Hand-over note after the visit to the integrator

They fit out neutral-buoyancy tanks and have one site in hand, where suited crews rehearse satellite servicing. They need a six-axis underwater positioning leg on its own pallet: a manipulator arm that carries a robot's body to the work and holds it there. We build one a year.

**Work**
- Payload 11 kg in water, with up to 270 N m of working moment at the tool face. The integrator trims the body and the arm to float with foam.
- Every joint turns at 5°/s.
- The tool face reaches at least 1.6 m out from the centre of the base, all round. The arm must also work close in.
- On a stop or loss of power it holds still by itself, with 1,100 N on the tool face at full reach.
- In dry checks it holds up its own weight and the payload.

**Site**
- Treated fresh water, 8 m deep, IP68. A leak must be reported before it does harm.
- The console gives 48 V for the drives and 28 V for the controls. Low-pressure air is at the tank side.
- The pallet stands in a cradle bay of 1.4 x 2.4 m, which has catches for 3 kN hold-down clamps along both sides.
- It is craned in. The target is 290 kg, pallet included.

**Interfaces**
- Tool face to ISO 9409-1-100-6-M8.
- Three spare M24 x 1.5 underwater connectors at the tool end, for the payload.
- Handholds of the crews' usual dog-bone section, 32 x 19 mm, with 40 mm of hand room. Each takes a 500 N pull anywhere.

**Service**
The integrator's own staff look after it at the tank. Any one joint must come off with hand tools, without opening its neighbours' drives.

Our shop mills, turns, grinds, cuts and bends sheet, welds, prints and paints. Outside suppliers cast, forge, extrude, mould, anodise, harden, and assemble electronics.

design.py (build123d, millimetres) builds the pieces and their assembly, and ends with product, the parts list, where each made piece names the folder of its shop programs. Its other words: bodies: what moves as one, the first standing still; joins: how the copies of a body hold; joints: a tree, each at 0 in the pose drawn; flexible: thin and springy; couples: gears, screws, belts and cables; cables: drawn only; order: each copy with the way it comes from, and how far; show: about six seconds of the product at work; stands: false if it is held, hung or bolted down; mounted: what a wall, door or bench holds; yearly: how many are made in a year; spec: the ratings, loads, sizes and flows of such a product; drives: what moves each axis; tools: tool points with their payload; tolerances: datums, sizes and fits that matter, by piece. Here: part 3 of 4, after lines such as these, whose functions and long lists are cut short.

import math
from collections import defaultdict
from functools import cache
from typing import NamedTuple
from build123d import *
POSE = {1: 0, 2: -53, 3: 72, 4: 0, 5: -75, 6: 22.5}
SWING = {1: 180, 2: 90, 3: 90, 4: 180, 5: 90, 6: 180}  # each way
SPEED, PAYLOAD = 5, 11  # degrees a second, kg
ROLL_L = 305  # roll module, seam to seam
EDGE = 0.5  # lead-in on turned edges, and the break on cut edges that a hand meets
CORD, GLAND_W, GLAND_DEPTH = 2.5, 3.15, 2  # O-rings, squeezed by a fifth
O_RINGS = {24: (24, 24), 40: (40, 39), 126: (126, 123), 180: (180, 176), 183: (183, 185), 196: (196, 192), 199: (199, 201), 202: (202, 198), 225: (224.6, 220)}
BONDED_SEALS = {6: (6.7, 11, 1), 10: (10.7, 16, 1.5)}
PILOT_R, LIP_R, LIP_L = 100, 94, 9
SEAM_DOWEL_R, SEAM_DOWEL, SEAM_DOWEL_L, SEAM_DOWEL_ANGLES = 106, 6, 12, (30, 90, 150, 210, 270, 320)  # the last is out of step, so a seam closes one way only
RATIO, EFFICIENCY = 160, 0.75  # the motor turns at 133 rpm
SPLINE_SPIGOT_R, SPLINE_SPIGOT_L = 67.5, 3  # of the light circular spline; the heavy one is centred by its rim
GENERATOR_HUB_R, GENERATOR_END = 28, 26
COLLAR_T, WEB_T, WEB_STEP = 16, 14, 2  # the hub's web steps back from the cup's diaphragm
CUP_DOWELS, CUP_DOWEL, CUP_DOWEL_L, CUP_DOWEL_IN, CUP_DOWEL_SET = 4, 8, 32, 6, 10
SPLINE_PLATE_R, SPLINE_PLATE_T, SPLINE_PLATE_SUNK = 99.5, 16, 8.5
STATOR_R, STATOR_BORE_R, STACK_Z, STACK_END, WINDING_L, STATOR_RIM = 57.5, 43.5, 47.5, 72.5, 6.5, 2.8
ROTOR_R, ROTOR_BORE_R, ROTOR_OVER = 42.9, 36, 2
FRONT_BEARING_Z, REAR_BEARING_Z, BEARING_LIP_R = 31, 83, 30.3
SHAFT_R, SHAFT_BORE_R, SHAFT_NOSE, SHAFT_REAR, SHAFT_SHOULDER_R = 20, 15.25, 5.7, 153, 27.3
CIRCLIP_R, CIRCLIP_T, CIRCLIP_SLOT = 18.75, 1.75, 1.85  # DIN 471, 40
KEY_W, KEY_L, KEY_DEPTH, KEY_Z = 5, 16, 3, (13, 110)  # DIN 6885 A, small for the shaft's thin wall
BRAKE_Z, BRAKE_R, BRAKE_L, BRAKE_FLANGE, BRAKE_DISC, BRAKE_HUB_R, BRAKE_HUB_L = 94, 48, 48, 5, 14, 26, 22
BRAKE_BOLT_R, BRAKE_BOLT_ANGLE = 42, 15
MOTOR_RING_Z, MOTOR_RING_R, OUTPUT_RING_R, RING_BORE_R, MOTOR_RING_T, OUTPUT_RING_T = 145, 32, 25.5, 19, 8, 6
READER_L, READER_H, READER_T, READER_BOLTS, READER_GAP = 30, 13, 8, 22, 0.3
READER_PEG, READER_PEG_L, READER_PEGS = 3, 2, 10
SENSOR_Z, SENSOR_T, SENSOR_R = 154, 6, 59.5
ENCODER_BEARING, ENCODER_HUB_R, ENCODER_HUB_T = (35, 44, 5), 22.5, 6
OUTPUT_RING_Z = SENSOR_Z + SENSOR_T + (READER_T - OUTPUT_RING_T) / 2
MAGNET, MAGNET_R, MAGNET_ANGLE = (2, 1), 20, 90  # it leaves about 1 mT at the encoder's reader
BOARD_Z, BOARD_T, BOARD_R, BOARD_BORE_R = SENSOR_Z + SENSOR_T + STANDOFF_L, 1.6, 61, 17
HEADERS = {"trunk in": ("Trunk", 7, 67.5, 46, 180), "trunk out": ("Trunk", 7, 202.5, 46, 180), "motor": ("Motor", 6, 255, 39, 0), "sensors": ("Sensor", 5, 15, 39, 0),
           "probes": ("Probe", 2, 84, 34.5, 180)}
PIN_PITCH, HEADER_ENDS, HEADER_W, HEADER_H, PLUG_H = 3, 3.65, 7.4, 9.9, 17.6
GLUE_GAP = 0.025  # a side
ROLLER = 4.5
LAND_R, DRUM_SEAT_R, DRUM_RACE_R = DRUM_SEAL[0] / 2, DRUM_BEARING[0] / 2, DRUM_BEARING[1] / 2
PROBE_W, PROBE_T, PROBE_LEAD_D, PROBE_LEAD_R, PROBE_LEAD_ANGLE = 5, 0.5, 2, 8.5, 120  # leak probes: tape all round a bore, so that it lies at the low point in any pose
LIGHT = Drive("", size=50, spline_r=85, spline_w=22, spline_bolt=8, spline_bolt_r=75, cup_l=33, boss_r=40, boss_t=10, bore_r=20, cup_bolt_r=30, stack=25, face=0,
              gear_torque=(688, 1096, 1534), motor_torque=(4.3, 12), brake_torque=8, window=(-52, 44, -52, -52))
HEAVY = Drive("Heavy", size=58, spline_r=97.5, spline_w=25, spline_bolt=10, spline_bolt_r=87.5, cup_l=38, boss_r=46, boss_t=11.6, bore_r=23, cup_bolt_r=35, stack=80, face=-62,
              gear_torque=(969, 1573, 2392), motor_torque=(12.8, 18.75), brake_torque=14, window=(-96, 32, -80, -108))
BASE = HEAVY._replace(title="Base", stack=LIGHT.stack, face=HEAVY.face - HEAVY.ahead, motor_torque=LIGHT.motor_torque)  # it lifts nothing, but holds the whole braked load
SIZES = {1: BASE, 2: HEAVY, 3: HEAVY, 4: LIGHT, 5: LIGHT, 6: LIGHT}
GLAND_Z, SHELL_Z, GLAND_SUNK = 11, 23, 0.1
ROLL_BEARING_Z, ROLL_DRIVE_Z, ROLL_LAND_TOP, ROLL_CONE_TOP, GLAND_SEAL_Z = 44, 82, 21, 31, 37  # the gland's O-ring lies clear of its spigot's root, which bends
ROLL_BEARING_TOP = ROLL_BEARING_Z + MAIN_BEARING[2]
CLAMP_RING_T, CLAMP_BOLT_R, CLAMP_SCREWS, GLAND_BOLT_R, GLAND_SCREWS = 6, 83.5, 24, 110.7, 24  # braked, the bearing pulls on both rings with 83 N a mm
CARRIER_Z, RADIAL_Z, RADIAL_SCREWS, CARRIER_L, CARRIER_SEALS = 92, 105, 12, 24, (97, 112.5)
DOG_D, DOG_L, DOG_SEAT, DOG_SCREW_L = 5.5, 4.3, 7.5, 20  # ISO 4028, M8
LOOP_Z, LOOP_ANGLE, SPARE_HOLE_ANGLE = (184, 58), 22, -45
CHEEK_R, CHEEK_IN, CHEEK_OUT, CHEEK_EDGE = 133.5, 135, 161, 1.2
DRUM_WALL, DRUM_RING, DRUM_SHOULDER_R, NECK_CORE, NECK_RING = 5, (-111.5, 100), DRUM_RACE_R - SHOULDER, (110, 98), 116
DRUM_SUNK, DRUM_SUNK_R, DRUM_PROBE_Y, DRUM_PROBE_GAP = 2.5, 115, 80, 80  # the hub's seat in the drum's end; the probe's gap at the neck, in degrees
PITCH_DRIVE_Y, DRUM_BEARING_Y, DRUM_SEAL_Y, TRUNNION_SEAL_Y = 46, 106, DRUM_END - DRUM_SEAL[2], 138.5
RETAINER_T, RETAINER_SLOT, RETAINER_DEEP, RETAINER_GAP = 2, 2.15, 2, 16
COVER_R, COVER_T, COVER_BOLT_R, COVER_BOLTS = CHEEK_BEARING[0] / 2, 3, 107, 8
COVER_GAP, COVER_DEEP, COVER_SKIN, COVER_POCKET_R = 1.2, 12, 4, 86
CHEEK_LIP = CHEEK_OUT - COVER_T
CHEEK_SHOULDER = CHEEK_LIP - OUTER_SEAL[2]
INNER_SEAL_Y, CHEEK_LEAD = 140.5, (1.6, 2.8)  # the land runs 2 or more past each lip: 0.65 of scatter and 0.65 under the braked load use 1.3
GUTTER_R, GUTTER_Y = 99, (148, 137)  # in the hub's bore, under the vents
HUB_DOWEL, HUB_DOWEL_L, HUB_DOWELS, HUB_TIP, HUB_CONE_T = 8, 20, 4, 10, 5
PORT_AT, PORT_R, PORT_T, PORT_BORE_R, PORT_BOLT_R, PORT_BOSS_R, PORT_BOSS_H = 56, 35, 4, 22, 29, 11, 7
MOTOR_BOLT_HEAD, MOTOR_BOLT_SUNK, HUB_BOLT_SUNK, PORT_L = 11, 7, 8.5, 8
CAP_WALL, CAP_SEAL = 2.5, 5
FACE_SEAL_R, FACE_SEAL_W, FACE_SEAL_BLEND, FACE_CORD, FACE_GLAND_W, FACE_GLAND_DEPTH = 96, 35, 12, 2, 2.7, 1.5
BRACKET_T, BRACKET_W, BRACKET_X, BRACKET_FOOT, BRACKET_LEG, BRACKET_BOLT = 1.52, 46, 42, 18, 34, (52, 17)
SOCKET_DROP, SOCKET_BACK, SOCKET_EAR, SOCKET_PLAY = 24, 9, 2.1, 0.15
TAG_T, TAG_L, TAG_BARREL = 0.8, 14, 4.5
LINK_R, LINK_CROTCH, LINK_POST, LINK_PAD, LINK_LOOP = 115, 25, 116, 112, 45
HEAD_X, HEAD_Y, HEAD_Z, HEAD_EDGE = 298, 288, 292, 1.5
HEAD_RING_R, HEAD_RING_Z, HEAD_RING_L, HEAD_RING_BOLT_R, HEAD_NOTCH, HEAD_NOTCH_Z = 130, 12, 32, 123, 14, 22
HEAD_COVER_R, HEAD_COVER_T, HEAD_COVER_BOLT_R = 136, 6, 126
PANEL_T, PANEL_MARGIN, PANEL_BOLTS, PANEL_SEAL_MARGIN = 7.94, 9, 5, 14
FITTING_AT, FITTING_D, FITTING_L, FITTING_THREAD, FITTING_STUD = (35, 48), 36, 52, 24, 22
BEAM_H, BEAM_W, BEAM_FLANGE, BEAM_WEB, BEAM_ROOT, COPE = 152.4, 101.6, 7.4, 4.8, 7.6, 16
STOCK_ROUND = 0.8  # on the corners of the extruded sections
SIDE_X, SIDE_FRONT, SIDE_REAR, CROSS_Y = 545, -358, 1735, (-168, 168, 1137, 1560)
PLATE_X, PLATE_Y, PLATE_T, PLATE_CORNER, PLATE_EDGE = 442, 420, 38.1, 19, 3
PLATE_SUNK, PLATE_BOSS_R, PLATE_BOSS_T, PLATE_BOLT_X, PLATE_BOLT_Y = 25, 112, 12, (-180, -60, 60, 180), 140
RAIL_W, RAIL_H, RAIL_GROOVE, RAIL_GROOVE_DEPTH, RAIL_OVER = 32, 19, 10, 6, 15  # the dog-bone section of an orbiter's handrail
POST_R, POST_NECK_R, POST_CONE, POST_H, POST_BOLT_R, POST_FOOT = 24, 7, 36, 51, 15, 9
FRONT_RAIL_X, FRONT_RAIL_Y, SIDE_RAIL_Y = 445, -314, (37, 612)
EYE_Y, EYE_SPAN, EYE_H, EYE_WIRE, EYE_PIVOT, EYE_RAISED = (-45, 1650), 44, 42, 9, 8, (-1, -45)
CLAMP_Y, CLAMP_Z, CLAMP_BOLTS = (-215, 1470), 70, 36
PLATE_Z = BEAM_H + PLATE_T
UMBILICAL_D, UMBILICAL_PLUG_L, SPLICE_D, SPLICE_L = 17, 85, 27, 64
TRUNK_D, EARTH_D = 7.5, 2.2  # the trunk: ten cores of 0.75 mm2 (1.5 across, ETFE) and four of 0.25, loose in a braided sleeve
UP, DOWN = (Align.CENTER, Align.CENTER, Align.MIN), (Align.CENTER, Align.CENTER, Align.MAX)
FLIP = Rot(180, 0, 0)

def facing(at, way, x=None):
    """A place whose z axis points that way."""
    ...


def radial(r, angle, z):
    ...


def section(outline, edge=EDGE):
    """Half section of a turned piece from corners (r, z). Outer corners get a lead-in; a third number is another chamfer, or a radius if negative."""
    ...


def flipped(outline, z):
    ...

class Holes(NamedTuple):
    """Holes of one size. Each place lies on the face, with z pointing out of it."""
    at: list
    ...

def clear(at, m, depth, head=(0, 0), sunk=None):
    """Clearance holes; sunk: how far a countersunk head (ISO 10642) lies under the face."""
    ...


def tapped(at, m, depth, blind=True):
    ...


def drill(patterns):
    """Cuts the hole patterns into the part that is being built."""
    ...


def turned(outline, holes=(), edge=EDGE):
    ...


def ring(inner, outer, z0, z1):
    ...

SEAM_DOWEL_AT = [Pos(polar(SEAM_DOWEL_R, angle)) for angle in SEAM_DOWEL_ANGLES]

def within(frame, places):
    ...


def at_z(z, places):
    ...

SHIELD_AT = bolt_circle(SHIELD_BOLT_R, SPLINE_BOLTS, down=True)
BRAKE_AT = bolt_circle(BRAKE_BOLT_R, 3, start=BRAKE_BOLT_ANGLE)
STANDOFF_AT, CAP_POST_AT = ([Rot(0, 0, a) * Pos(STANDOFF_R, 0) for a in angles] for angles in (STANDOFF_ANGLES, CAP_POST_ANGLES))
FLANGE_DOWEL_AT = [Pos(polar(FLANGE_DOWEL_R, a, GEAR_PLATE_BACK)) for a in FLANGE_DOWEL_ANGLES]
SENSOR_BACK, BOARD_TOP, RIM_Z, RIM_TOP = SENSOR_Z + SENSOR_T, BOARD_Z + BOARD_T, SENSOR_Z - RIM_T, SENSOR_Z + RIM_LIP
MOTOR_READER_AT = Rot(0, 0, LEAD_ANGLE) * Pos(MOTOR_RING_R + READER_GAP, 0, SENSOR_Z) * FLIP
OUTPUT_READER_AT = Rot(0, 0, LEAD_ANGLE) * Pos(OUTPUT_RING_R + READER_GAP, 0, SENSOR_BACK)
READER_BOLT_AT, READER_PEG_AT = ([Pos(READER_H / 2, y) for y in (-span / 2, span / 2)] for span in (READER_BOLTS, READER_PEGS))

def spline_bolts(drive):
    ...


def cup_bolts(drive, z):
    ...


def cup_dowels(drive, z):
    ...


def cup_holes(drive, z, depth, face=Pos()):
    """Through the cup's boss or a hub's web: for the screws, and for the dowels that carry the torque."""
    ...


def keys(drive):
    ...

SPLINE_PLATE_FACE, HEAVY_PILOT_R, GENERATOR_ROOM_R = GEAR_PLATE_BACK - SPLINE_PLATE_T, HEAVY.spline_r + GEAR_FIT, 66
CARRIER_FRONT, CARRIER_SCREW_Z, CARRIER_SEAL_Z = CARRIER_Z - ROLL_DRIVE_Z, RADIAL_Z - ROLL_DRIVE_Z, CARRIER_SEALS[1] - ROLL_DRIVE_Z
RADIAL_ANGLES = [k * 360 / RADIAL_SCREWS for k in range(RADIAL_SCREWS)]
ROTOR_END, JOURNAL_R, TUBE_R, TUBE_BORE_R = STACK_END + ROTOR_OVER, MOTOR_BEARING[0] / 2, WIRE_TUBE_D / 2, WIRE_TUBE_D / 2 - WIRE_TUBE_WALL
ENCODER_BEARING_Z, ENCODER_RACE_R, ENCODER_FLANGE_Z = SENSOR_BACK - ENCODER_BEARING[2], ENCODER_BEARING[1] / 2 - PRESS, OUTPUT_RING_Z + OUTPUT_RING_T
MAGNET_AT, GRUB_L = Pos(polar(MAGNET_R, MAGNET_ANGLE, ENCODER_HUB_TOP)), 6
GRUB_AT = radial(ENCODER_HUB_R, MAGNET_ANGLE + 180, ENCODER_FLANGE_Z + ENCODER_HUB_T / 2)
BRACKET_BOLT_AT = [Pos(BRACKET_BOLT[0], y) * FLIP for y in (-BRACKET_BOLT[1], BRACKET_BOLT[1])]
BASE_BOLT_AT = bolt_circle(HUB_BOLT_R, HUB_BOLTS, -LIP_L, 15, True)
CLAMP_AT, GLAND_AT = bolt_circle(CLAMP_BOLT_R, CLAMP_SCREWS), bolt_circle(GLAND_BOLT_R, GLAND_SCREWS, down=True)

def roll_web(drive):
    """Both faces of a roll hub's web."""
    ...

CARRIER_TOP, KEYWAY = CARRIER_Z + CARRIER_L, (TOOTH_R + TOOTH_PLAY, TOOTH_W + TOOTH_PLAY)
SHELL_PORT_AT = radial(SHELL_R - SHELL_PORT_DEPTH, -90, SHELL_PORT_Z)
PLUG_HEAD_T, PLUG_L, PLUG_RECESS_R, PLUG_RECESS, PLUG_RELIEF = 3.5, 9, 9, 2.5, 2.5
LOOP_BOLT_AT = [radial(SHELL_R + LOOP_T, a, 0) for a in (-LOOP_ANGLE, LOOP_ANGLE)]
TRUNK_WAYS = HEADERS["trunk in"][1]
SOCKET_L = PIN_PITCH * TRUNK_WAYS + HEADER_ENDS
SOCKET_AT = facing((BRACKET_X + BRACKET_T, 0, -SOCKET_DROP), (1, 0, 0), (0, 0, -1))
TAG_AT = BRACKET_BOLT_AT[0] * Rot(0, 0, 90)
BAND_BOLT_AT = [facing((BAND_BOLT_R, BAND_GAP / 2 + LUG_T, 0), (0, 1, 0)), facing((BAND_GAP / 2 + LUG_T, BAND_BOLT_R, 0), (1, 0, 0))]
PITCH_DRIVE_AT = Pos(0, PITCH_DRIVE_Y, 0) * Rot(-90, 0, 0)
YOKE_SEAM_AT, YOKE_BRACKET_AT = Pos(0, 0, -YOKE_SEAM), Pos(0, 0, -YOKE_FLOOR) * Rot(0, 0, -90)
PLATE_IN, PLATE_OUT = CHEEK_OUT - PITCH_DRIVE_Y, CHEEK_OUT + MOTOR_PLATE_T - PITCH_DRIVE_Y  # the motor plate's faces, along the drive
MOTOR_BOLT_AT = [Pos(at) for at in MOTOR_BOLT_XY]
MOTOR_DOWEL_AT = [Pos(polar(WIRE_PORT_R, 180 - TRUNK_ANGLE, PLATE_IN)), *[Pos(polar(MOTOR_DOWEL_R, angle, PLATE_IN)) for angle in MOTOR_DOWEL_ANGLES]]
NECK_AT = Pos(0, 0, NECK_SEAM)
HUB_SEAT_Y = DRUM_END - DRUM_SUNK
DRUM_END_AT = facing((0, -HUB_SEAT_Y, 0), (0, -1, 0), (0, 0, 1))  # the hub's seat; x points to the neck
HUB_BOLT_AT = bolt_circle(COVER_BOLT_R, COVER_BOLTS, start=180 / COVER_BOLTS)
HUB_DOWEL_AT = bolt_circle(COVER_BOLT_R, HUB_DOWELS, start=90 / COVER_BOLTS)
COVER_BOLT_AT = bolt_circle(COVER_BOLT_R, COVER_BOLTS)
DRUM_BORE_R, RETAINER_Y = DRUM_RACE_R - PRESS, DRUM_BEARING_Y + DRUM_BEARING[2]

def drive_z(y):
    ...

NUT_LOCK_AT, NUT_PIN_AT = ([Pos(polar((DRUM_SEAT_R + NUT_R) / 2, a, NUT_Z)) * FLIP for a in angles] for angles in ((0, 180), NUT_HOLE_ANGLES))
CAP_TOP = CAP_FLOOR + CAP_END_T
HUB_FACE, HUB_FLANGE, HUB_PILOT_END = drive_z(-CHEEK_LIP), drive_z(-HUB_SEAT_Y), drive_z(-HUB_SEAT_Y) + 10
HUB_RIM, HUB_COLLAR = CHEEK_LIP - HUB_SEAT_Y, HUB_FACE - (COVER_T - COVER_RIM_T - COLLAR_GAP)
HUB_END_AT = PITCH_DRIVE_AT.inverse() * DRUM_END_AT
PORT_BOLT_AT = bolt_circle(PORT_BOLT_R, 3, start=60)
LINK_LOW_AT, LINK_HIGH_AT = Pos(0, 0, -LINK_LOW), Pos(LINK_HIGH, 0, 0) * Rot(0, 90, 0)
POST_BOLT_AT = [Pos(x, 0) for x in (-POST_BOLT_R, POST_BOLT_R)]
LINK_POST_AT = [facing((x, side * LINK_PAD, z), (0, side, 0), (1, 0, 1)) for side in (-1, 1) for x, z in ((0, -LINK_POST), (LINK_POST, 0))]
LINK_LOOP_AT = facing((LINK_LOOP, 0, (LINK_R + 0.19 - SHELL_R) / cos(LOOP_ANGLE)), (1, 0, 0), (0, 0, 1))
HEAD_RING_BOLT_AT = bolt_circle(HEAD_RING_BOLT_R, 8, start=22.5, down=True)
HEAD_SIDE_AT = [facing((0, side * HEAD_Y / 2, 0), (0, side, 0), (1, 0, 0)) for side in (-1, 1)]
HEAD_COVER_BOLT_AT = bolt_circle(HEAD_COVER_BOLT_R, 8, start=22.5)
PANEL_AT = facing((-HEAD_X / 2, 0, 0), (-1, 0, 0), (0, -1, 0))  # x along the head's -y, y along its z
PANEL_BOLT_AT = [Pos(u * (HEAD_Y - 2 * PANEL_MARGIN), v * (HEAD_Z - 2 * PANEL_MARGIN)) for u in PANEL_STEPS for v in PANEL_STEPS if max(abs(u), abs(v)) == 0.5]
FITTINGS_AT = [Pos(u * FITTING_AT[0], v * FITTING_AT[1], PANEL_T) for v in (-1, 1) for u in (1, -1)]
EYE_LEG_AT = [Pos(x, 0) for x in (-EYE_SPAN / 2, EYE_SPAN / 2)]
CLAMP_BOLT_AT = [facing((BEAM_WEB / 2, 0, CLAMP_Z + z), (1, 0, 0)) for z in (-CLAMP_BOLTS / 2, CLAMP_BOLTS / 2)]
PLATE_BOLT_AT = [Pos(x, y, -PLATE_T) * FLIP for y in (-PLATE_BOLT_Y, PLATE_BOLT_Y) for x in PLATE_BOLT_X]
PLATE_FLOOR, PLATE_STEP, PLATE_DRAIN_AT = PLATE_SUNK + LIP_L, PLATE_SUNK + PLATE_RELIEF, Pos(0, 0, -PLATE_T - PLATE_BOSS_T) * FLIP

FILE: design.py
RAIL_POST = [(0, 0), (POST_R, 0), (POST_R, 2), (POST_NECK_R, POST_CONE), (POST_NECK_R, POST_H), (0, POST_H)]
RAIL_POST_HOLES = [clear(at_z(POST_CONE, POST_BOLT_AT), 5, POST_CONE, (9.5, POST_CONE - POST_FOOT)), tapped([Pos(0, 0, POST_H)], 6, 12.5)]
RAIL_SPANS = {"link": LINK_POST * math.sqrt(2), "side": SIDE_RAIL_Y[1] - SIDE_RAIL_Y[0], "front": 2 * FRONT_RAIL_X}


def make_rail_post():
    return turned(RAIL_POST, RAIL_POST_HOLES)


def rail_section():
    with BuildSketch(mode=Mode.PRIVATE) as rail:
        RectangleRounded(RAIL_W, RAIL_H, 1.5)
        with Locations((-RAIL_W / 2, 0), (RAIL_W / 2, 0)):
            SlotOverall(2 * RAIL_GROOVE_DEPTH, RAIL_GROOVE, mode=Mode.SUBTRACT)
        fillet([v for v in rail.vertices() if abs(v.X) > RAIL_W / 2 - 0.01 and abs(v.Y) < RAIL_GROOVE / 2 + 0.01], STOCK_ROUND)
    return Pos(0, RAIL_H / 2) * rail.sketch


def rail_holes(which):
    return [clear([Pos(x * RAIL_SPANS[which] / 2, 0, RAIL_H) for x in (-1, 1)], 6, RAIL_H)]


def handrail(which):
    with BuildPart() as rail:
        extrude(Plane.YZ * rail_section(), RAIL_SPANS[which] / 2 + RAIL_OVER, both=True)
        drill(rail_holes(which))
    return rail.part


def make_link_rail():
    return handrail("link")


def make_side_rail():
    return handrail("side")


def make_front_rail():
    return handrail("front")


# ================================================================ bought parts
CAP_HEADS = {3: (5.5, 2.5), 4: (7, 3), 5: (8.5, 4), 6: (10, 5), 8: (13, 6), 10: (16, 8), 12: (18, 10)}  # ISO 4762: head, key
BUTTON_HEADS = {3: (5.7, 1.65, 2), 4: (7.6, 2.2, 2.5), 6: (10.5, 3.3, 4)}  # ISO 7380: head, height, key
SUNK_KEYS = {4: 2.5, 5: 3}  # ISO 10642


def screw(head, m, length, key, socket):
    with BuildPart() as bolt:
        revolve(section([(0, -length), (m / 2, -length, min(0.12 * m, 0.6)), *head, (0, head[-1][1])], 0), Axis.Z)
        with BuildSketch(Plane.XY.offset(head[-1][1])):
            RegularPolygon(key / 2, 6, major_radius=False)
        extrude(amount=-socket, mode=Mode.SUBTRACT)
    return bolt.part


def cap_screw(m, length):
    d, key = CAP_HEADS[m]
    return screw([(m / 2, 0), (d / 2, 0), (d / 2, m, 0.08 * m)], m, length, key, 0.55 * m)


def button_screw(m, length):
    d, high, key = BUTTON_HEADS[m]
    return screw([(m / 2, 0), (d / 2, 0), (d / 2, 0.15 * high), (0.4 * d, 0.65 * high), (0.24 * d, high)], m, length, key, 0.6 * high)


def sunk_screw(m, length):
    return screw([(m / 2, -0.62 * m), (1.12 * m, 0)], m, length, SUNK_KEYS[m], 0.44 * m)


def make_dog_screw():
    tip = [(0, -DOG_SCREW_L), (DOG_D / 2, -DOG_SCREW_L, 0.3), (DOG_D / 2, DOG_L - DOG_SCREW_L), (4, DOG_L + 4 - DOG_D / 2 - DOG_SCREW_L)]
    with BuildPart() as bolt:
        revolve(section([*tip, (4, 0, 0.6), (0, 0)], 0), Axis.Z)
        with BuildSketch():
            RegularPolygon(2, 6, major_radius=False)
        extrude(amount=-5, mode=Mode.SUBTRACT)
    return bolt.part


def make_set_screw():
    with BuildPart() as bolt:
        revolve(section(ring(0, 1.5, -GRUB_L, 0)), Axis.Z)
        with BuildSketch():
            RegularPolygon(0.75, 6, major_radius=False)
        extrude(amount=-2, mode=Mode.SUBTRACT)
    return bolt.part


def dowel(d, length):
    return turned(ring(0, d / 2, 0, length), edge=0.6)


def sleeve(bore, outside, length):
    return turned(ring(bore / 2, outside / 2, 0, length), edge=0.2)


def o_ring(size):
    """Drawn as fitted."""
    with BuildPart() as seal:
        Torus((O_RINGS[size][0] + CORD) / 2, CORD / 2)
    return seal.part


def cord_ring(outline):
    """An O-ring that lies in a face groove which isn't round."""
    path = outline.faces()[0].outer_wire()
    with BuildPart() as seal:
        with BuildSketch(Plane(path @ 0, z_dir=path % 0)):
            Circle(FACE_CORD / 2)
        sweep(path=path)
    return seal.part


def bearing_ring(size, outer):
    """One ring of a thin-section ball bearing; the inner one carries the row of balls."""
    bore, outside, wide = size
    pitch, ball = (bore + outside) / 4, (outside - bore) / 4
    with BuildPart() as race:
        revolve(section(ring(pitch + 0.3 * ball, outside / 2, 0, wide) if outer else ring(bore / 2, pitch - 0.3 * ball, 0, wide), min(0.6, wide / 12)), Axis.Z)
        with Locations((0, 0, wide / 2)):
            Torus(pitch, ball / 2 + 0.02 * outer, mode=Mode.SUBTRACT if outer else Mode.ADD)
    return race.part


def roller_ring(size, outer):
    """One ring of a slim crossed roller bearing. The outer one has the V track; the inner one carries the row of rollers, drawn as one ridge."""
    bore, outside, wide = size
    pitch = (bore + outside) / 4
    with BuildPart() as race:
        revolve(section(ring(pitch + 0.5, outside / 2, 0, wide) if outer else ring(bore / 2, pitch - 0.5, 0, wide), 0.6), Axis.Z)
        with BuildSketch(Plane.XZ):
            with Locations((pitch, wide / 2)):
                RegularPolygon(ROLLER / 2 + 0.02 * outer, 4, major_radius=False)
        revolve(axis=Axis.Z, mode=Mode.SUBTRACT if outer else Mode.ADD)
    return race.part


def lip_seal(size):
    """Two sprung lips back to back in a pressed-in case: one holds the air in, the other the water out. They are drawn as free, inside the land that they wipe."""
    r, room, wide = size[0] / 2, (size[1] - size[0]) / 2, size[2]
    half = [(1, 0), (0.75, 0), (0.75, 0.4), (0.36, 0.4), (0.3, 0.08), (0.12, 0.08), (-0.3 / room, 0.18), (0.14, 0.42)]
    return turned([(r + u * room, v * wide) for u, v in half + flipped(half, 1)], edge=0)


def make_retaining_ring():
    with BuildPart() as clip:
        with BuildSketch():
            Circle(DRUM_RACE_R + RETAINER_DEEP)
            Circle(DRUM_SHOULDER_R, mode=Mode.SUBTRACT)
            Rectangle(RETAINER_GAP, 2 * DRUM_RACE_R, align=(Align.CENTER, Align.MAX), mode=Mode.SUBTRACT)
        extrude(amount=RETAINER_T)
    return clip.part


def keyway(z, length):
    with Locations((0, 0, z)):
        Box(KEY_W, SHAFT_R + KEY_W - KEY_DEPTH + 0.3, length, align=(Align.CENTER, Align.MIN, Align.MIN), mode=Mode.SUBTRACT)


def circular_spline(drive):
    """The fine teeth of a cup set are drawn as smooth faces"""
    bore, top = 0.501 * drive.teeth_d, drive.spline_w + SPLINE_SPIGOT_L
    back = [(SPLINE_SPIGOT_R, drive.spline_w), (SPLINE_SPIGOT_R, top, EDGE), (bore, top)] if drive is LIGHT else [(bore, drive.spline_w)]
    return turned([*ring(bore, drive.spline_r, 0, drive.spline_w)[:3], *back], [clear(spline_bolts(drive), drive.spline_bolt, drive.spline_w)], 1)


def flexspline(drive):
    r, t, face = 0.4965 * drive.teeth_d, 0.012 * drive.teeth_d, -drive.cup_l
    cup = [(drive.bore_r, face), (drive.boss_r, face), (drive.boss_r, face + t / 2), (r - 4 * t, face + t / 2), (r - t / 2, face + 4 * t), (r - t / 2, -t), (r, 0), (r, drive.spline_w),
           (r - 1.5 * t, drive.spline_w), (r - 1.5 * t, face + 4.5 * t), (r - 4.5 * t, face + 1.5 * t), (drive.boss_r, face + 1.5 * t), (drive.boss_r, face + drive.boss_t), (drive.bore_r, face + drive.boss_t)]
    return turned(cup, cup_holes(drive, face + drive.boss_t, drive.boss_t), 0)


def wave_generator(drive):
    r, balls, top, length = 0.475 * drive.teeth_d, 0.41 * drive.teeth_d, drive.spline_w - 0.3, GENERATOR_END + drive.ahead - drive.face
    with BuildPart() as plug:
        revolve(section([(SHAFT_R, 0), (r, 0), (r, top), (balls + 3.5, top), (balls + 3.5, top - 6), (balls - 3.5, top - 6), (balls - 3.5, top), (GENERATOR_HUB_R, top),
                         (GENERATOR_HUB_R, length), (SHAFT_R, length)]), Axis.Z)
        keyway(0, length)
    return plug.part


def stator(drive):
    with BuildPart() as stack:
        revolve(section(ring(STATOR_BORE_R, STATOR_R, STACK_END - drive.stack, STACK_END), 0), Axis.Z)
        with Locations((0, 0, STACK_END)):
            with PolarLocations(STATOR_BORE_R, 24):
                Box(2.4, 1.2, drive.stack, align=DOWN, mode=Mode.SUBTRACT)  # slot mouths
    return stack.part


def make_windings():
    """The end turns at one end of the stack; the Hall sensors and the thermistor are potted in."""
    with BuildPart() as windings:
        revolve(section([(STATOR_BORE_R + 1.3, 0), (STATOR_R - STATOR_RIM, 0), (STATOR_R - STATOR_RIM, WINDING_L, 2), (STATOR_BORE_R + 1.3, WINDING_L, 2)], 0), Axis.Z)
        with Locations((0, 0, WINDING_L)):
            with PolarLocations(STATOR_R - 8, 24, 7.5):
                Box(14, 1.2, 1.5 * WINDING_L, mode=Mode.SUBTRACT)  # between the coils
    return windings.part


def magnet_rotor(drive):
    length = drive.stack + 2 * ROTOR_OVER
    with BuildPart() as rotor:
        revolve(section(ring(ROTOR_BORE_R, ROTOR_R, ROTOR_END - length, ROTOR_END), 0), Axis.Z)
        with Locations((0, 0, ROTOR_END)):
            with PolarLocations(ROTOR_R, 28):
                Box(7, 0.5, length, align=DOWN, mode=Mode.SUBTRACT)  # between the magnets
    return rotor.part


def make_brake():
    """Friction flange, armature and coil body, drawn braked."""
    inner, disc = BRAKE_HUB_R + 0.5, BRAKE_FLANGE + BRAKE_DISC
    with BuildPart() as brake:
        revolve(section(ring(inner, BRAKE_R, 0, BRAKE_FLANGE)), Axis.Z)
        revolve(section([(inner, disc), (BRAKE_R, disc), (BRAKE_R, disc + 5), (BRAKE_R - 2, disc + 5), (BRAKE_R - 2, disc + 6.5), (BRAKE_R, disc + 6.5), (BRAKE_R, BRAKE_L, 1), (inner, BRAKE_L)]), Axis.Z)
        with Locations(*BRAKE_AT):
            Cylinder(4.5, BRAKE_L - 2, align=UP)
        drill([clear(at_z(BRAKE_L, BRAKE_AT), 5, BRAKE_L)])
    return brake.part


def make_brake_disc():
    """Hub, both discs and the plate between them are drawn as one"""
    with BuildPart() as disc:
        revolve(section([(SHAFT_R, 0), (BRAKE_BOLT_R - 5.5, 0), (BRAKE_BOLT_R - 5.5, BRAKE_DISC), (BRAKE_HUB_R, BRAKE_DISC), (BRAKE_HUB_R, BRAKE_HUB_L), (SHAFT_R, BRAKE_HUB_L)]), Axis.Z)
        keyway(0, BRAKE_HUB_L)
    return disc.part


def leak_probe(r, gap=0):
    """Sensing tape in a bore of radius r; its gap, in degrees, lies about x."""
    with BuildPart() as tape:
        revolve(Rot(0, 0, gap / 2) * section(ring(r - GLUE_GAP - PROBE_T, r - GLUE_GAP, 0, PROBE_W), 0), Axis.Z, 360 - gap)
    return tape.part


def make_reader():
    with BuildPart() as reader:
        Box(READER_H, READER_L, READER_T, align=(Align.MIN, Align.CENTER, Align.MIN))
        with Locations(*READER_PEG_AT):
            Cylinder(READER_PEG / 2, READER_PEG_L, align=DOWN)
        drill([clear(at_z(READER_T, READER_BOLT_AT), 3, READER_T)])
    return reader.part


def make_key():
    with BuildPart() as key:
        with BuildSketch():
            SlotOverall(KEY_L, KEY_W)
        extrude(amount=KEY_W)
        chamfer(key.faces().filter_by(Axis.Z).edges(), 0.3)
    return key.part


def make_circlip():
    with BuildPart() as clip:
        with BuildSketch():
            with Locations((0, 0.9)):
                Circle(CIRCLIP_R + 3.5)
            with Locations((0, -CIRCLIP_R - 2)):
                Rectangle(15.6, 7)
            Circle(CIRCLIP_R, mode=Mode.SUBTRACT)
            Rectangle(5.6, 2 * CIRCLIP_R, align=(Align.CENTER, Align.MAX), mode=Mode.SUBTRACT)
            with Locations((-5.3, -CIRCLIP_R - 2.5), (5.3, -CIRCLIP_R - 2.5)):
                Circle(1.25, mode=Mode.SUBTRACT)
        extrude(amount=CIRCLIP_T)
    return clip.part


def standoff(length, stud):
    with BuildPart() as post:
        with BuildSketch():
            RegularPolygon(3.5, 6, major_radius=False, rotation=30)
        extrude(amount=length)
        Cylinder(2, stud, align=DOWN)
        with Locations((0, 0, length)):
            Cylinder(2, 10, align=DOWN, mode=Mode.SUBTRACT)
    return post.part


def header(ways):
    length = PIN_PITCH * ways + HEADER_ENDS
    with BuildPart() as shell:
        Box(HEADER_W, length, HEADER_H, align=UP)
        with Locations((0, 0, 3)):
            Box(HEADER_W - 1.6, length - 4.4, HEADER_H, align=UP, mode=Mode.SUBTRACT)
            with Locations((HEADER_W / 2 - 0.8, length / 2 - 4.8)):
                Box(0.8, 2, HEADER_H, align=UP, mode=Mode.SUBTRACT)  # for the plug's key
        with BuildSketch(Plane.XZ):  # the latch's ramp
            Polygon((HEADER_W / 2, HEADER_H - 4), (HEADER_W / 2 + 1.4, HEADER_H - 4), (HEADER_W / 2 + 1.4, HEADER_H - 3.5), (HEADER_W / 2, HEADER_H - 1), align=None)
        extrude(amount=1.5, both=True)
    return shell.part


def plug(ways):
    length = PIN_PITCH * ways + HEADER_ENDS
    with BuildPart() as shell:
        with Locations((0, 0, 3)):
            Box(HEADER_W - 1.6, length - 4.4, HEADER_H - 3, align=UP)
            with Locations((HEADER_W / 2 - 0.8, length / 2 - 4.8)):
                Box(0.7, 1.8, HEADER_H - 3, align=UP)
        with Locations((0, 0, HEADER_H)):
            Box(HEADER_W, length - 2.8, PLUG_H - HEADER_H, align=UP)
        with Locations((HEADER_W / 2, 0, HEADER_H + 2)):
            Box(4.6, 4, 2, align=UP)
        with Locations((HEADER_W / 2 + 1.9, 0, HEADER_H - 5)):
            Box(0.8, 4, 11, align=UP)  # latch
        with Locations((HEADER_W / 2 + 1.3, 0, HEADER_H - 5)):
            Box(0.8, 4, 0.95, align=UP)  # its barb
    return shell.part


def make_seam_socket():
    """The housing that takes a trunk plug on a panel: a flange in front, and a sprung ear with a barb at each end."""
    end, ear, catch = SOCKET_L / 2, SOCKET_L / 2 + SOCKET_EAR, -BRACKET_T - 0.05
    with BuildPart() as socket:
        with BuildSketch(Plane.YZ):
            Polygon((end, -SOCKET_BACK), (ear, -SOCKET_BACK), (ear, catch - 2), (ear + 0.65, catch), (ear, catch), (ear, -0.3), (ear - 0.8, -0.3), (ear - 0.8, 1 - SOCKET_BACK), (end, 1 - SOCKET_BACK), align=None)
            mirror(about=Plane.YZ)
        extrude(amount=2, both=True)
        Box(HEADER_W, SOCKET_L, SOCKET_BACK, align=DOWN)
        Box(HEADER_W, 2 * ear + 3, 1.5, align=UP)
        add(header(TRUNK_WAYS))
    return socket.part


def make_earth_tag():
    """A ring terminal; its barrel points along x."""
    with BuildPart() as tag:
        with BuildSketch():
            Circle(4)
            Rectangle(TAG_L, 3, align=(Align.MIN, Align.CENTER))
            Circle(4.3 / 2, mode=Mode.SUBTRACT)
        extrude(amount=TAG_T)
        with BuildSketch(Plane.YZ.offset(TAG_L)):
            with Locations((0, TAG_BARREL / 2 + 0.1)):
                Circle(TAG_BARREL / 2)
                Circle(EARTH_D / 2 + 0.1, mode=Mode.SUBTRACT)
        extrude(amount=-TAG_L / 2)
    return tag.part


def make_fitting():
    r = FITTING_D / 2
    with BuildPart() as fitting:
        revolve(section([(0, -FITTING_STUD), (FITTING_THREAD / 2, -FITTING_STUD, 1), (FITTING_THREAD / 2, 0), (r - 2, 0), (r - 2, 14), (r, 14), (r, FITTING_L, 2), (0, FITTING_L)]), Axis.Z)
        with BuildSketch():
            RegularPolygon(r + 2.5, 6, major_radius=False)
        extrude(amount=10)
    return fitting.part


def hexagon_nut(m, flats, high):
    with BuildPart() as nut:
        with BuildSketch():
            RegularPolygon(flats / 2, 6, major_radius=False)
            Circle(m / 2, mode=Mode.SUBTRACT)
        extrude(amount=high)
    return nut.part


def make_lifting_pad():
    """The foot of a folding lifting ring: two studs, and a saddle that pinches the ring."""
    with BuildPart() as pad:
        with BuildSketch():
            SlotCenterToCenter(EYE_SPAN, 24)
        extrude(amount=EYE_PIVOT - EYE_WIRE / 2)
        Box(16, 18, EYE_PIVOT + 8, align=UP)
        with Locations((0, 0, EYE_PIVOT)):
            Cylinder(EYE_WIRE / 2, 16, rotation=(0, 90, 0), mode=Mode.SUBTRACT)
        with Locations(*EYE_LEG_AT):
            Cylinder(5, 20, align=DOWN)
    return pad.part


def make_lifting_ring():
    r = EYE_SPAN / 2
    with BuildPart() as eye:
        with BuildLine(Plane.XZ) as path:
            FilletPolyline((r, EYE_H - r), (r, 0), (-r, 0), (-r, EYE_H - r), radius=12)
            CenterArc((0, EYE_H - r), r, 0, 180)
        with BuildSketch(Plane(path.wire() @ 0, z_dir=path.wire() % 0)):
            Circle(EYE_WIRE / 2)
        sweep(path=path.wire())
    return eye.part


def make_toggle_clamp():
    """Drawn shut; it holds the pallet down in the cargo cradle."""
    with BuildPart() as clamp:
        with BuildSketch(Plane.XZ):
            Polygon((BEAM_WEB / 2, CLAMP_Z - 30), (56, CLAMP_Z - 30), (56, 12), (84, 12), (84, CLAMP_Z + 20), (74, BEAM_H - 12), (58, BEAM_H - 12), (48, CLAMP_Z + 30), (BEAM_WEB / 2, CLAMP_Z + 30), align=None)
        extrude(amount=14, both=True)
        with BuildSketch(Plane.YZ.offset(60)):
            with Locations((0, BEAM_H + 20)):
                SlotOverall(100, 26, rotation=90)
        extrude(amount=12)
        drill([Holes([at * FLIP for at in CLAMP_BOLT_AT], 6, 14)])
    return clamp.part


def make_umbilical_plug():
    return turned([(0, 0), (UMBILICAL_D / 2 + 1.5, 0), (FITTING_D / 2 - 3, 40), (FITTING_D / 2, 40), (FITTING_D / 2, UMBILICAL_PLUG_L), (0, UMBILICAL_PLUG_L)])


# ================================================================ where each copy sits, what it moves with, and how it goes in
PLACES, BODIES, JOINS = defaultdict(list), defaultdict(list, base=[]), []
JOINTS, COUPLES, DRIVES, CABLES = [], [], [], []
X, Y, Z = Vector(1, 0, 0), Vector(0, 1, 0), Vector(0, 0, 1)


def point(frame, at=(0, 0, 0)):
    return [round(v, 3) for v in (frame * Pos(at)).position]


def heading(frame, way=Z):
    return [round(v, 6) for v in (frame * Pos(way)).position - frame.position]


def fit(name, body, *places):
    """Adds copies of a piece to a body, and gives their names."""
    names = [f"{name}-{len(PLACES[name]) + k + 1}" for k in range(len(places))]
    PLACES[name] += places
    BODIES[body] += names
    return names


class Bench:
    """A sub-assembly and the steps that build it. Places and ways are given in its own frame."""

    def __init__(self, name, frame, body, piece, at=Pos()):
        self.name, self.frame, self.body = name, frame, body
        self.first = fit(piece, body, frame * at)[0]
        self.steps = [{"put": [self.first]}]

    def step(self, copies, way, travel, over=None):
        """over: a second move, for what is lowered in before it is pushed home."""
        moves = {"path": [heading(self.frame, way * travel), heading(self.frame, over)]} if over else {"from": heading(self.frame, way), "travel": travel}
        self.steps.append({"put": copies, **moves})

    def put(self, piece, at, way, travel, join=None, to=None, body=None, over=None):
        copy = fit(piece, body or self.body, self.frame * at)[0]
        self.step([copy], way, travel, over)
        if join:
            JOINS.append([copy, to or self.first, join])
        return copy

    def drop(self, piece, places, travel, join=None):
        """Each copy comes in along its own axis; those that lie parallel go in together."""
        ways = defaultdict(list)
        for at in places:
            ways[tuple(heading(at))] += fit(piece, self.body, self.frame * at)
        for way, copies in ways.items():
            self.step(copies, Vector(way), travel)
            JOINS.extend([copy, self.first, join] for copy in copies if join)
        return sum(ways.values(), [])

    def bearing(self, name, at, inner, outer, way, travel, over=None, join=None):
        rings = fit(f"{name} inner ring", inner, self.frame * at) + fit(f"{name} outer ring", outer, self.frame * at)
        self.step(rings, way, travel, over)
        if join:
            JOINS.append([rings[1], self.first, join])

    def seal(self, bore, at, way, travel=40):
        self.put(f"O-ring {bore}", at, way, travel)

    def add(self, group, way, travel):
        self.steps.append({"group": group.name, "steps": group.steps})
        self.step([f"@{group.name}"], way, travel)

    def wind(self, piece, at):
        """Self-adhesive tape, laid round a wall that lies behind a narrower mouth."""
        copy = fit(piece, self.body, self.frame * at)[0]
        self.steps.append({"put": [copy], "in_place": "wound"})
        JOINS.append([copy, self.first, "glue"])

    def spigot(self, seam):
        """The O-ring and the dowels of a seam's male side."""
        self.seal(196, seam * Pos(0, 0, -LIP_L / 2), Vector(heading(seam, -Z)))
        self.drop("Seam dowel", [seam * at * FLIP * Pos(0, 0, -SEAM_DOWEL_L / 2) for at in SEAM_DOWEL_AT], 30, "press")

    def bleed(self, at):
        self.drop("Bonded seal M6", [at], 20)
        self.drop("Button screw M6x10", [at * Pos(0, 0, BONDED_SEALS[6][2])], 25)

    def earth(self, face, under=0):
        self.drop("Earth tag", [face * TAG_AT * Pos(0, 0, under)], 40)
        self.drop("Cap screw M4x10", [face * TAG_AT * Pos(0, 0, under + TAG_T)], 60)

    def socket(self, face):
        """The trunk's socket at a seam. The plug of the module below goes in while this one hangs over it."""
        bracket, out, down = Bench(f"socket of {self.name}", self.frame * face, self.body, "Socket bracket"), Vector(heading(face, X)), Vector(heading(face, -Z))
        socket = bracket.drop("Seam socket", [SOCKET_AT], 20, "snap")[0]
        self.add(bracket, down, 60)
        self.drop("Cap screw M4x10", [face * BRACKET_BOLT_AT[1] * Pos(0, 0, BRACKET_T)], 60)
        self.earth(face, BRACKET_T)
        self.put("Trunk plug", face * SOCKET_AT, out, HEADER_H, "snap", socket, over=down * 60)

    def loop(self, at):
        self.put("Cable loop", at, Vector(heading(at, X)), 60)
        self.drop("Button screw M4x10", within(at, LOOP_BOLT_AT), 20)

    def rail(self, name, posts):
        self.drop("Rail post", posts, 60)
        self.drop("Cap screw M5x16", [post * at * Pos(0, 0, POST_FOOT) for post in posts for at in POST_BOLT_AT], 70)
        tops = [(post * Pos(0, 0, POST_H)).position for post in posts]
        self.drop(name, [facing((tops[0] + tops[1]) / 2, heading(posts[0]), tops[1] - tops[0])], 40)
        self.drop("Button screw M6x30", [post * Pos(0, 0, POST_H + RAIL_H) for post in posts], 45)

    def band(self, seam, body):
        self.body = body
        for turn in (Pos(), Rot(0, 0, 180)):
            self.put("Tapped band segment", seam * turn * FLIP, Vector(heading(seam * turn, X)), 130)
            self.put("Band segment", seam * turn, Vector(heading(seam * turn, X)), 130)
        self.drop("Cap screw M6x25", [seam * turn * at for turn in (Pos(), Rot(0, 0, 180)) for at in BAND_BOLT_AT], 35)


def motor_unit(n, frame, case, housing, shield):
    """Stator, shaft and front shield, built up in one housing."""
    drive, rotor, unit = SIZES[n], f"rotor {n}", Bench(f"motor unit {n}", frame, case, housing)
    front, motor = Pos(0, 0, drive.ahead), drive.motor
    stack = fit(motor.name("Stator"), case, frame) + fit(motor.name("Stator windings"), case, frame * Pos(0, 0, STACK_END), frame * front * Pos(0, 0, STACK_Z) * FLIP)
    unit.step(stack, -Z, 55 + drive.stack)
    JOINS.append([stack[0], unit.first, "glue"])
    shaft = Bench(f"motor shaft {n}", frame, rotor, drive.name("Motor shaft"))
    magnets = shaft.put(motor.name("Rotor"), Pos(), -Z, 100 - drive.face, "glue")
    shaft.bearing("Motor bearing", front * Pos(0, 0, FRONT_BEARING_Z), rotor, case, -Z, 60)
    shaft.bearing("Motor bearing", Pos(0, 0, REAR_BEARING_Z), rotor, case, Z, 80)
    shaft.drop("Key", keys(drive), 20, "press")
    unit.add(shaft, -Z, 145 + drive.stack)
    unit.drop("Dowel", [front * at * FLIP * Pos(0, 0, -HUB_DOWEL_L / 2) for at in FLANGE_DOWEL_AT], 60, "press")
    unit.put(shield, front, -Z, 70)
    unit.shaft = shaft.first
    JOINTS.append({"name": f"motor {n}", "type": "hinge", "on": case, "moves": rotor, "at": point(frame), "axis": heading(frame)})
    rated, peak = (min(round(torque * RATIO * EFFICIENCY), limit) for torque, limit in zip(drive.motor_torque, drive.gear_torque[1:]))
    DRIVES.append({"joint": f"joint {n}", "by": [stack[0], magnets], "rated": rated, "peak": peak, "speed": SPEED, "brake": True})
    return unit

def gear_set(n, bench, unit, at, turned_at, output, ratio, travel):
    """The cup is meshed in its circular spline first. Both then go over the wave generator, in sight, while the shaft, which has no brake yet, is turned by hand.
    at, turned_at: the frames of the drive's case and of its output on this bench."""
    drive, gear, way = SIZES[n], SIZES[n].gear, Vector(heading(at, -Z))
    face, front = at * Pos(0, 0, drive.face), at * Pos(0, 0, drive.ahead)
    if drive is HEAVY:
        bench.put("Spline plate", front, way, travel)
    if gear is HEAVY:
        bench.drop("Cap screw M8x20", within(front, at_z(SPLINE_PLATE_FACE + SPLINE_PLATE_SUNK, SHIELD_AT)), travel)
    generator = bench.put(gear.name("Wave generator"), face, way, travel, body=f"rotor {n}")
    bench.put("Circlip", face * Pos(0, 0, -CIRCLIP_T), way, travel, "snap", unit.shaft, f"rotor {n}")
    cup = Bench(f"cup {n}", bench.frame * turned_at, output, gear.name("Output collar"), Pos(0, 0, drive.web_face))
    cup.put(drive.name("Wire tube"), Pos(), Z, 40, "glue")
    cup.drop("Cup dowel", [pin * FLIP for pin in cup_dowels(drive, drive.web_face + drive.boss_t + CUP_DOWEL_SET)], 50, "press")
    splines = fit(gear.name("Flexspline"), output, cup.frame * Pos(0, 0, drive.face)) + fit(gear.name("Circular spline"), bench.body, bench.frame * face)
    cup.step(splines, -Z, 90)
    bench.add(cup, way, travel)
    bench.drop("Cap screw M8x50" if gear is LIGHT else "Cap screw M10x40", within(face, spline_bolts(gear)), travel)
    COUPLES.append({"follows": f"motor {n}", "drive": f"joint {n}", "ratio": ratio, "between": [generator, splines[0]], "unit": True})


def cup_screws(drive, turned_at):
    """They go through the hub's web and the cup into the collar."""
    return [turned_at * at * FLIP for at in cup_bolts(drive, drive.web_face - WEB_T)]


HEADER_AT = {name: Rot(0, 0, angle) * Pos(r, 0, BOARD_TOP) * Rot(0, 0, turn) for name, (_, _, angle, r, turn) in HEADERS.items()}
SOCKETS = {}  # of each board, by joint and name: the header's copy and its place


def feedback(n, bench, unit, at, turned_at, output):
    """Brake, both encoders and the board, on the motor's rear end."""
    case, rotor, out = bench.body, f"rotor {n}", Vector(heading(at))
    brake = bench.frame * at * Pos(0, 0, BRAKE_Z)
    bench.step(fit(SIZES[n].gear.name("Brake"), case, brake) + fit(SIZES[n].gear.name("Brake disc"), rotor, brake * Pos(0, 0, BRAKE_FLANGE)), out, 100)
    bench.drop("Cap screw M5x60", within(at, at_z(BRAKE_Z + BRAKE_L, BRAKE_AT)), 110)
    bench.put("Motor encoder ring", at * Pos(0, 0, MOTOR_RING_Z), out, 50, "glue", unit.shaft, rotor)
    sensors = Bench(f"sensor plate {n}", bench.frame * at, case, "Sensor plate")
    sensors.bearing("Encoder bearing", Pos(0, 0, ENCODER_BEARING_Z), output, case, Z, 20, join="press")
    for reader in (MOTOR_READER_AT, OUTPUT_READER_AT):
        sensors.drop("Encoder reader", [reader], 20)
        sensors.drop("Cap screw M3x12", within(reader, at_z(READER_T, READER_BOLT_AT)), 25)
    bench.add(sensors, out, 50)
    bench.drop("Standoff", within(at, at_z(SENSOR_BACK, STANDOFF_AT)), 40)
    scale = Bench(f"output encoder {n}", bench.frame * turned_at, output, "Encoder hub")
    scale.put("Output encoder ring", Pos(0, 0, OUTPUT_RING_Z), -Z, 20, "glue")
    scale.drop("Limit magnet", [MAGNET_AT * Pos(0, 0, -MAGNET[1])], 20, "glue")
    bench.add(scale, out, 40)
    grub = turned_at * GRUB_AT * Pos(0, 0, TUBE_R + GRUB_L - ENCODER_HUB_R)
    bench.put("Set screw", grub, Vector(heading(grub)), 60, body=output)
    board = Bench(f"board {n}", bench.frame * at, case, "Drive board", Pos(0, 0, BOARD_Z))
    for name, place in HEADER_AT.items():
        SOCKETS[n, name] = board.drop(f"{HEADERS[name][0]} header", [place], 20, "solder")[0], board.frame * place
    bench.add(board, out, 40)
    bench.drop("Cap screw M4x8", within(at, at_z(BOARD_TOP, STANDOFF_AT)), 40)
    for name in ("motor", "sensors", "trunk out"):
        plug_in(bench, n, name)


def plug_in(bench, n, name):
    header, at = SOCKETS[n, name]
    piece = "Terminator" if (n, name) == (1, "trunk out") else f"{HEADERS[name][0]} plug"
    JOINS.append([bench.drop(piece, [bench.frame.inverse() * at], 60)[0], header, "snap"])


def hinge(n, on, moves, frame, axis):
    JOINTS.append({"name": f"joint {n}", "type": "hinge", "on": on, "moves": moves, "at": point(frame), "axis": heading(frame, axis), "range": [-SWING[n] - POSE[n], SWING[n] - POSE[n]]})


HUB_PROBE_Z, SHELL_PROBE_Z, CHEEK_PROBE_Z = EDGE - LIP_L, CARRIER_TOP + EDGE, drive_z(-GUTTER_Y[1]) - PROBE_W - 0.2


def roll_module(n, seam, on, moves, loop_z):
    """The hub stands on the seam. The shell turns round it, and carries the drive, which is built and run on the bench."""
    drive, back, at = SIZES[n], Rot(0, 0, -POSE[n]), Pos(0, 0, ROLL_DRIVE_Z)
    hinge(n, on, moves, seam, Z)
    module = Bench(f"roll {n}", seam * Rot(0, 0, POSE[n]), moves, "Roll shell")
    module.seal(199, Pos(0, 0, CARRIER_SEALS[0]), Z, 220)
    module.wind("Shell probe", Pos(0, 0, SHELL_PROBE_Z))
    module.bearing("Main bearing", Pos(0, 0, ROLL_BEARING_Z), on, moves, -Z, 50)
    gland = Bench(f"gland {n}", module.frame, moves, "Gland ring")
    gland.seal(202, Pos(0, 0, GLAND_SEAL_Z), Z)
    gland.put("Main seal", Pos(0, 0, GLAND_Z), -Z, 25, "press")
    module.add(gland, -Z, 40)
    module.drop("Countersunk screw M5x20", at_z(GLAND_Z + GLAND_SUNK, GLAND_AT), 35)
    hub = Bench(f"hub {n}", seam, on, "Base hub" if drive is BASE else "Roll hub")
    hub.spigot(Pos())
    hub.put("Base probe" if drive is BASE else "Hub probe", Pos(0, 0, HUB_PROBE_Z), -Z, 30, "glue")
    module.add(hub, -Z, 80)
    module.body = on
    module.put("Clamp ring", back, Z, 260)
    module.drop("Countersunk screw M5x16", within(back, at_z(ROLL_BEARING_TOP + CLAMP_RING_T, CLAMP_AT)), 270)
    unit = motor_unit(n, module.frame * at, moves, "Motor can", "Base carrier" if drive is BASE else "Gear carrier")
    unit.seal(196, Pos(0, 0, CARRIER_SEAL_Z), -Z, 50)
    gear_set(n, unit, unit, Pos(), back, on, RATIO, 210)
    feedback(n, unit, unit, Pos(), back, on)
    module.add(unit, Z, 300)
    module.drop("Cap screw M12x40", cup_screws(drive, back * at), 100)
    web = back * Pos(0, 0, roll_web(drive)[1])
    module.earth(web) if drive is BASE else module.socket(web)
    module.body = moves
    plug_in(module, n, "probes")
    module.drop("Dog screw", [radial(PILOT_R - (DOG_SEAT - DOG_D) / 2 - DOG_L + DOG_SCREW_L, a, RADIAL_Z) for a in RADIAL_ANGLES], 40)
    module.seal(24, SHELL_PORT_AT * Pos(0, 0, -GLAND_DEPTH / 2), -Y)
    module.drop("Port plug", [SHELL_PORT_AT], 30)
    module.bleed(SHELL_PORT_AT * Pos(0, 0, PLUG_HEAD_T - PLUG_RECESS))
    module.loop(Rot(0, 0, 180) * Pos(0, 0, loop_z))
    return module


def pitch_module(n, seam, on, moves):
    """The yoke stands on the seam and carries the motor. The drum swings between its cheeks."""
    drive, swing, lift = SIZES[n], Rot(0, POSE[n], 0), Z * 300
    module, turned_at = Bench(f"pitch {n}", seam * YOKE_SEAM_AT.inverse(), on, "Yoke"), swing * PITCH_DRIVE_AT
    hinge(n, on, moves, module.frame, Y)
    module.spigot(YOKE_SEAM_AT)

    def along(y, way=1):
        return facing((0, y, 0), Y * way, X)

    module.seal(183, along(TRUNNION_SEAL_Y), Y)
    module.put("Outer seal", along(-CHEEK_LIP), Y, 40, "press", over=lift)
    module.bearing("Cheek bearing", along(-CHEEK_SHOULDER), moves, on, Y, 40, lift, "press")
    module.put("Inner seal", along(-INNER_SEAL_Y), Y, 40, "press", over=lift)
    drum = Bench(f"drum {n}", module.frame * swing, moves, "Drum")
    drum.wind("Drum probe", facing((0, DRUM_PROBE_Y, 0), Y, Z))
    drum.bearing("Drum bearing", along(DRUM_BEARING_Y), on, moves, Y, 50, join="press")
    drum.put("Retaining ring", along(RETAINER_Y), Y, 30, "snap")
    drum.put("Drum seal", along(DRUM_SEAL_Y), Y, 30, "press")
    module.add(drum, Z, 300)
    module.drop("Dowel", within(PITCH_DRIVE_AT, at_z(-HUB_DOWEL_L / 2, MOTOR_DOWEL_AT)), 30, "press")
    module.put("Cheek O-ring", PITCH_DRIVE_AT * Pos(0, 0, PLATE_IN - FACE_GLAND_DEPTH / 2), Y, 20)
    unit = motor_unit(n, module.frame * PITCH_DRIVE_AT, on, drive.name("Motor plate"), "Gear plate" if drive is LIGHT else "End shield")
    unit.seal(126, Pos(0, 0, PLATE_OUT + CAP_SEAL), Z, 50)
    module.add(unit, Y, 150 - drive.face)
    module.drop("Cap screw M6x25", within(PITCH_DRIVE_AT, at_z(PLATE_OUT - MOTOR_BOLT_SUNK, MOTOR_BOLT_AT)), 45)
    module.put("Bearing nut", PITCH_DRIVE_AT, -Y, 280)
    module.drop("Cap screw M3x12", within(PITCH_DRIVE_AT, NUT_LOCK_AT), 280)
    gear_set(n, module, unit, PITCH_DRIVE_AT, turned_at, moves, -RATIO, 400)
    hub = Bench(f"hub {n}", module.frame * turned_at, moves, drive.name("Output hub"))
    hub.seal(196, Pos(0, 0, (HUB_FLANGE + HUB_PILOT_END) / 2), Z, 160)
    hub.wind("Cheek probe", Pos(0, 0, CHEEK_PROBE_Z))
    hub.drop("Dowel", [HUB_END_AT * at * FLIP * Pos(0, 0, -HUB_DOWEL_L / 2) for at in HUB_DOWEL_AT], 170, "press")
    module.add(hub, -Y, 200)
    module.body = moves
    module.drop("Cap screw M5x30", within(swing * DRUM_END_AT, at_z(HUB_RIM - HUB_BOLT_SUNK, HUB_BOLT_AT)), 50)
    module.drop("Cap screw M12x40", cup_screws(drive, turned_at), 220)
    module.body = on
    feedback(n, module, unit, PITCH_DRIVE_AT, turned_at, moves)
    plug_in(module, n, "probes")
    plug_in(module, n, "trunk in")
    module.drop("Cap post", within(PITCH_DRIVE_AT, at_z(SENSOR_Z, CAP_POST_AT)), 70)
    module.put("Motor cap", PITCH_DRIVE_AT, Y, 140)
    module.drop("Sealing screw M4x12", within(PITCH_DRIVE_AT, at_z(CAP_TOP, CAP_POST_AT)), 30)
    if n == 3:  # under the other yokes lies a roll module's board
        module.socket(YOKE_BRACKET_AT)
    module.body = moves
    cover, port = Bench(f"cover {n}", drum.frame * DRUM_END_AT * Pos(0, 0, CHEEK_OUT - HUB_SEAT_Y), moves, "Pitch cover"), Pos(PORT_AT, 0)
    cover.seal(180, Pos(0, 0, -(COVER_T + COVER_DEEP) / 2), -Z)
    cap = Bench(f"port cap {n}", cover.frame * port, moves, "Port cap")
    cap.seal(40, Pos(0, 0, -PORT_L / 2), -Z)
    cap.bleed(Pos(0, 0, PORT_BOSS_H))
    cover.add(cap, Z, 25)
    cover.drop("Button screw M3x8", within(port, at_z(PORT_T, PORT_BOLT_AT)), 25)
    module.add(cover, -Y, 35)
    module.drop("Countersunk screw M4x12", within(module.frame.inverse() * cover.frame, COVER_BOLT_AT), 30)
    return module


def link_module(seam, body):
    link = Bench("link", seam * LINK_LOW_AT.inverse(), body, "Bent link")
    link.spigot(LINK_LOW_AT)
    link.loop(LINK_LOOP_AT)
    for posts in (LINK_POST_AT[:2], LINK_POST_AT[2:]):
        link.rail("Link rail", posts)
    return link


def head_module(seam, body):
    head, neck = Bench("head", seam * Pos(0, 0, HEAD_RING_L + HEAD_Z / 2), body, "Head"), Pos(0, 0, -HEAD_RING_L - HEAD_Z / 2)
    adapter = Bench("head ring", seam, body, "Head ring")
    adapter.spigot(Rot(0, 0, POSE[6]))
    adapter.seal(196, Pos(0, 0, HEAD_RING_L + LIP_L / 2), Z)
    head.add(adapter, -Z, 30)
    head.drop("Cap screw M6x20", within(neck, at_z(HEAD_NOTCH_Z, HEAD_RING_BOLT_AT)), 60)
    panel = Bench("connector plate", head.frame * PANEL_AT, body, "Connector plate")
    panel.drop("Bulkhead connector", FITTINGS_AT, 40)
    panel.drop("Nut M24", [at * Pos(0, 0, -PANEL_T) * FLIP for at in FITTINGS_AT], 30)
    head.put("Panel O-ring", PANEL_AT * Pos(0, 0, -FACE_GLAND_DEPTH / 2), -X, 20)
    head.add(panel, -X, 30)
    head.drop("Cap screw M5x16", within(PANEL_AT, at_z(PANEL_T, PANEL_BOLT_AT)), 30)
    for k, side in enumerate(HEAD_SIDE_AT):
        cover = Bench(f"head cover {k + 1}", head.frame * side, body, "Head cover")
        cover.seal(225, Pos(0, 0, -LIP_L / 2), -Z)
        head.add(cover, Vector(heading(side)), 30)
        head.drop("Cap screw M6x16", within(side, at_z(HEAD_COVER_T, HEAD_COVER_BOLT_AT)), 30)
    return head


def pallet_frame():
    frame = Bench("pallet", Pos(), "base", "Side beam", Pos(-SIDE_X, 0))
    members = [frame.put("Cross beam", Pos(0, y) * Rot(0, 0, 180 * (y < 0)), X, 80, "weld") for y in CROSS_Y] + [frame.put("Front beam", Pos(0, SIDE_FRONT), X, 80, "weld")]
    beam = frame.put("Side beam", Pos(SIDE_X, 0), X, 80)
    JOINS.extend([member, beam, "weld"] for member in members)
    for side in (-1, 1):
        eyes, clamps = [Pos(side * SIDE_X, y, BEAM_H) for y in EYE_Y], [Pos(side * SIDE_X, y) * Rot(0, 0, 90 - 90 * side) for y in CLAMP_Y]
        for eye, y in zip(eyes, EYE_Y):
            fold = Rot(0 if (side, y) == EYE_RAISED else 90, 0, 0)
            frame.step(fit("Lifting pad", "base", eye) + fit("Lifting ring", "base", eye * Pos(0, 0, EYE_PIVOT) * fold), Z, 60)
            for at in EYE_LEG_AT:
                frame.put("Nut M10", eye * at * Pos(0, 0, -BEAM_FLANGE) * FLIP, -Z, 25, over=X * math.copysign(60, at.position.X))
        for clamp in clamps:
            frame.put("Toggle clamp", clamp, X * side, 70)
            frame.drop("Cap screw M6x16", [clamp * at * Pos(0, 0, -BEAM_WEB) * FLIP for at in CLAMP_BOLT_AT], 70)
        frame.rail("Side rail", [Pos(side * SIDE_X, y, BEAM_H) for y in SIDE_RAIL_Y])
    frame.rail("Front rail", [Pos(side * FRONT_RAIL_X, FRONT_RAIL_Y, BEAM_H) for side in (-1, 1)])
    return frame


def build_leg():
    """The first roll module is screwed to its plate; a hoist then stacks the others. At each seam the trunk is plugged in, and a band closes it."""
    leg, foot = pallet_frame(), Bench("foot", Pos(0, 0, PLATE_Z), "base", "Base plate")
    roll1 = roll_module(1, foot.frame * Pos(0, 0, -PLATE_SUNK), "base", "turret", LOOP_Z[0])
    foot.add(roll1, Z, 60)
    under = at_z(LIP_L - PLATE_T - PLATE_BOSS_T, BASE_BOLT_AT)
    foot.drop("Bonded seal M10", under, 20)
    foot.drop("Cap screw M10x30", [at * Pos(0, 0, BONDED_SEALS[10][2]) for at in under], 45)
    foot.bleed(PLATE_DRAIN_AT)
    leg.add(foot, Z, 60)
    leg.drop("Cap screw M10x25", at_z(BEAM_H - BEAM_FLANGE + PLATE_T, PLATE_BOLT_AT), 40)

    def stack(module, seam, body, on_roll=None):
        if on_roll:
            leg.body = body
            plug_in(leg, on_roll, "trunk in")
        leg.add(module, Vector(heading(seam)), 60)
        leg.band(seam, body)
        return module.frame

    top = Pos(0, 0, ROLL_L)
    frames = {1: roll1.frame}
    frames[2] = stack(pitch_module(2, seam := frames[1] * top, "turret", "thigh"), seam, "turret", 1)
    frames["link"] = stack(link_module(seam := frames[2] * Rot(0, POSE[2], 0) * NECK_AT, "thigh"), seam, "thigh")
    frames[3] = stack(pitch_module(3, seam := frames["link"] * LINK_HIGH_AT, "thigh", "knee"), seam, "thigh")
    frames[4] = stack(roll_module(4, seam := frames[3] * Rot(0, POSE[3], 0) * NECK_AT, "knee", "shin", LOOP_Z[1]), seam, "knee")
    frames[5] = stack(pitch_module(5, seam := frames[4] * top, "shin", "ankle"), seam, "shin", 4)
    frames[6] = stack(roll_module(6, seam := frames[5] * Rot(0, POSE[5], 0) * NECK_AT, "ankle", "head", LOOP_Z[1]), seam, "ankle")
    frames["head"] = stack(head_module(seam := frames[6] * top * Rot(0, 0, -POSE[6]), "head"), seam, "head", 6)
    leg.body = "base"
    leg.put("Umbilical plug", UMBILICAL_PLUG_AT, Z, 200)
    return leg.steps, frames
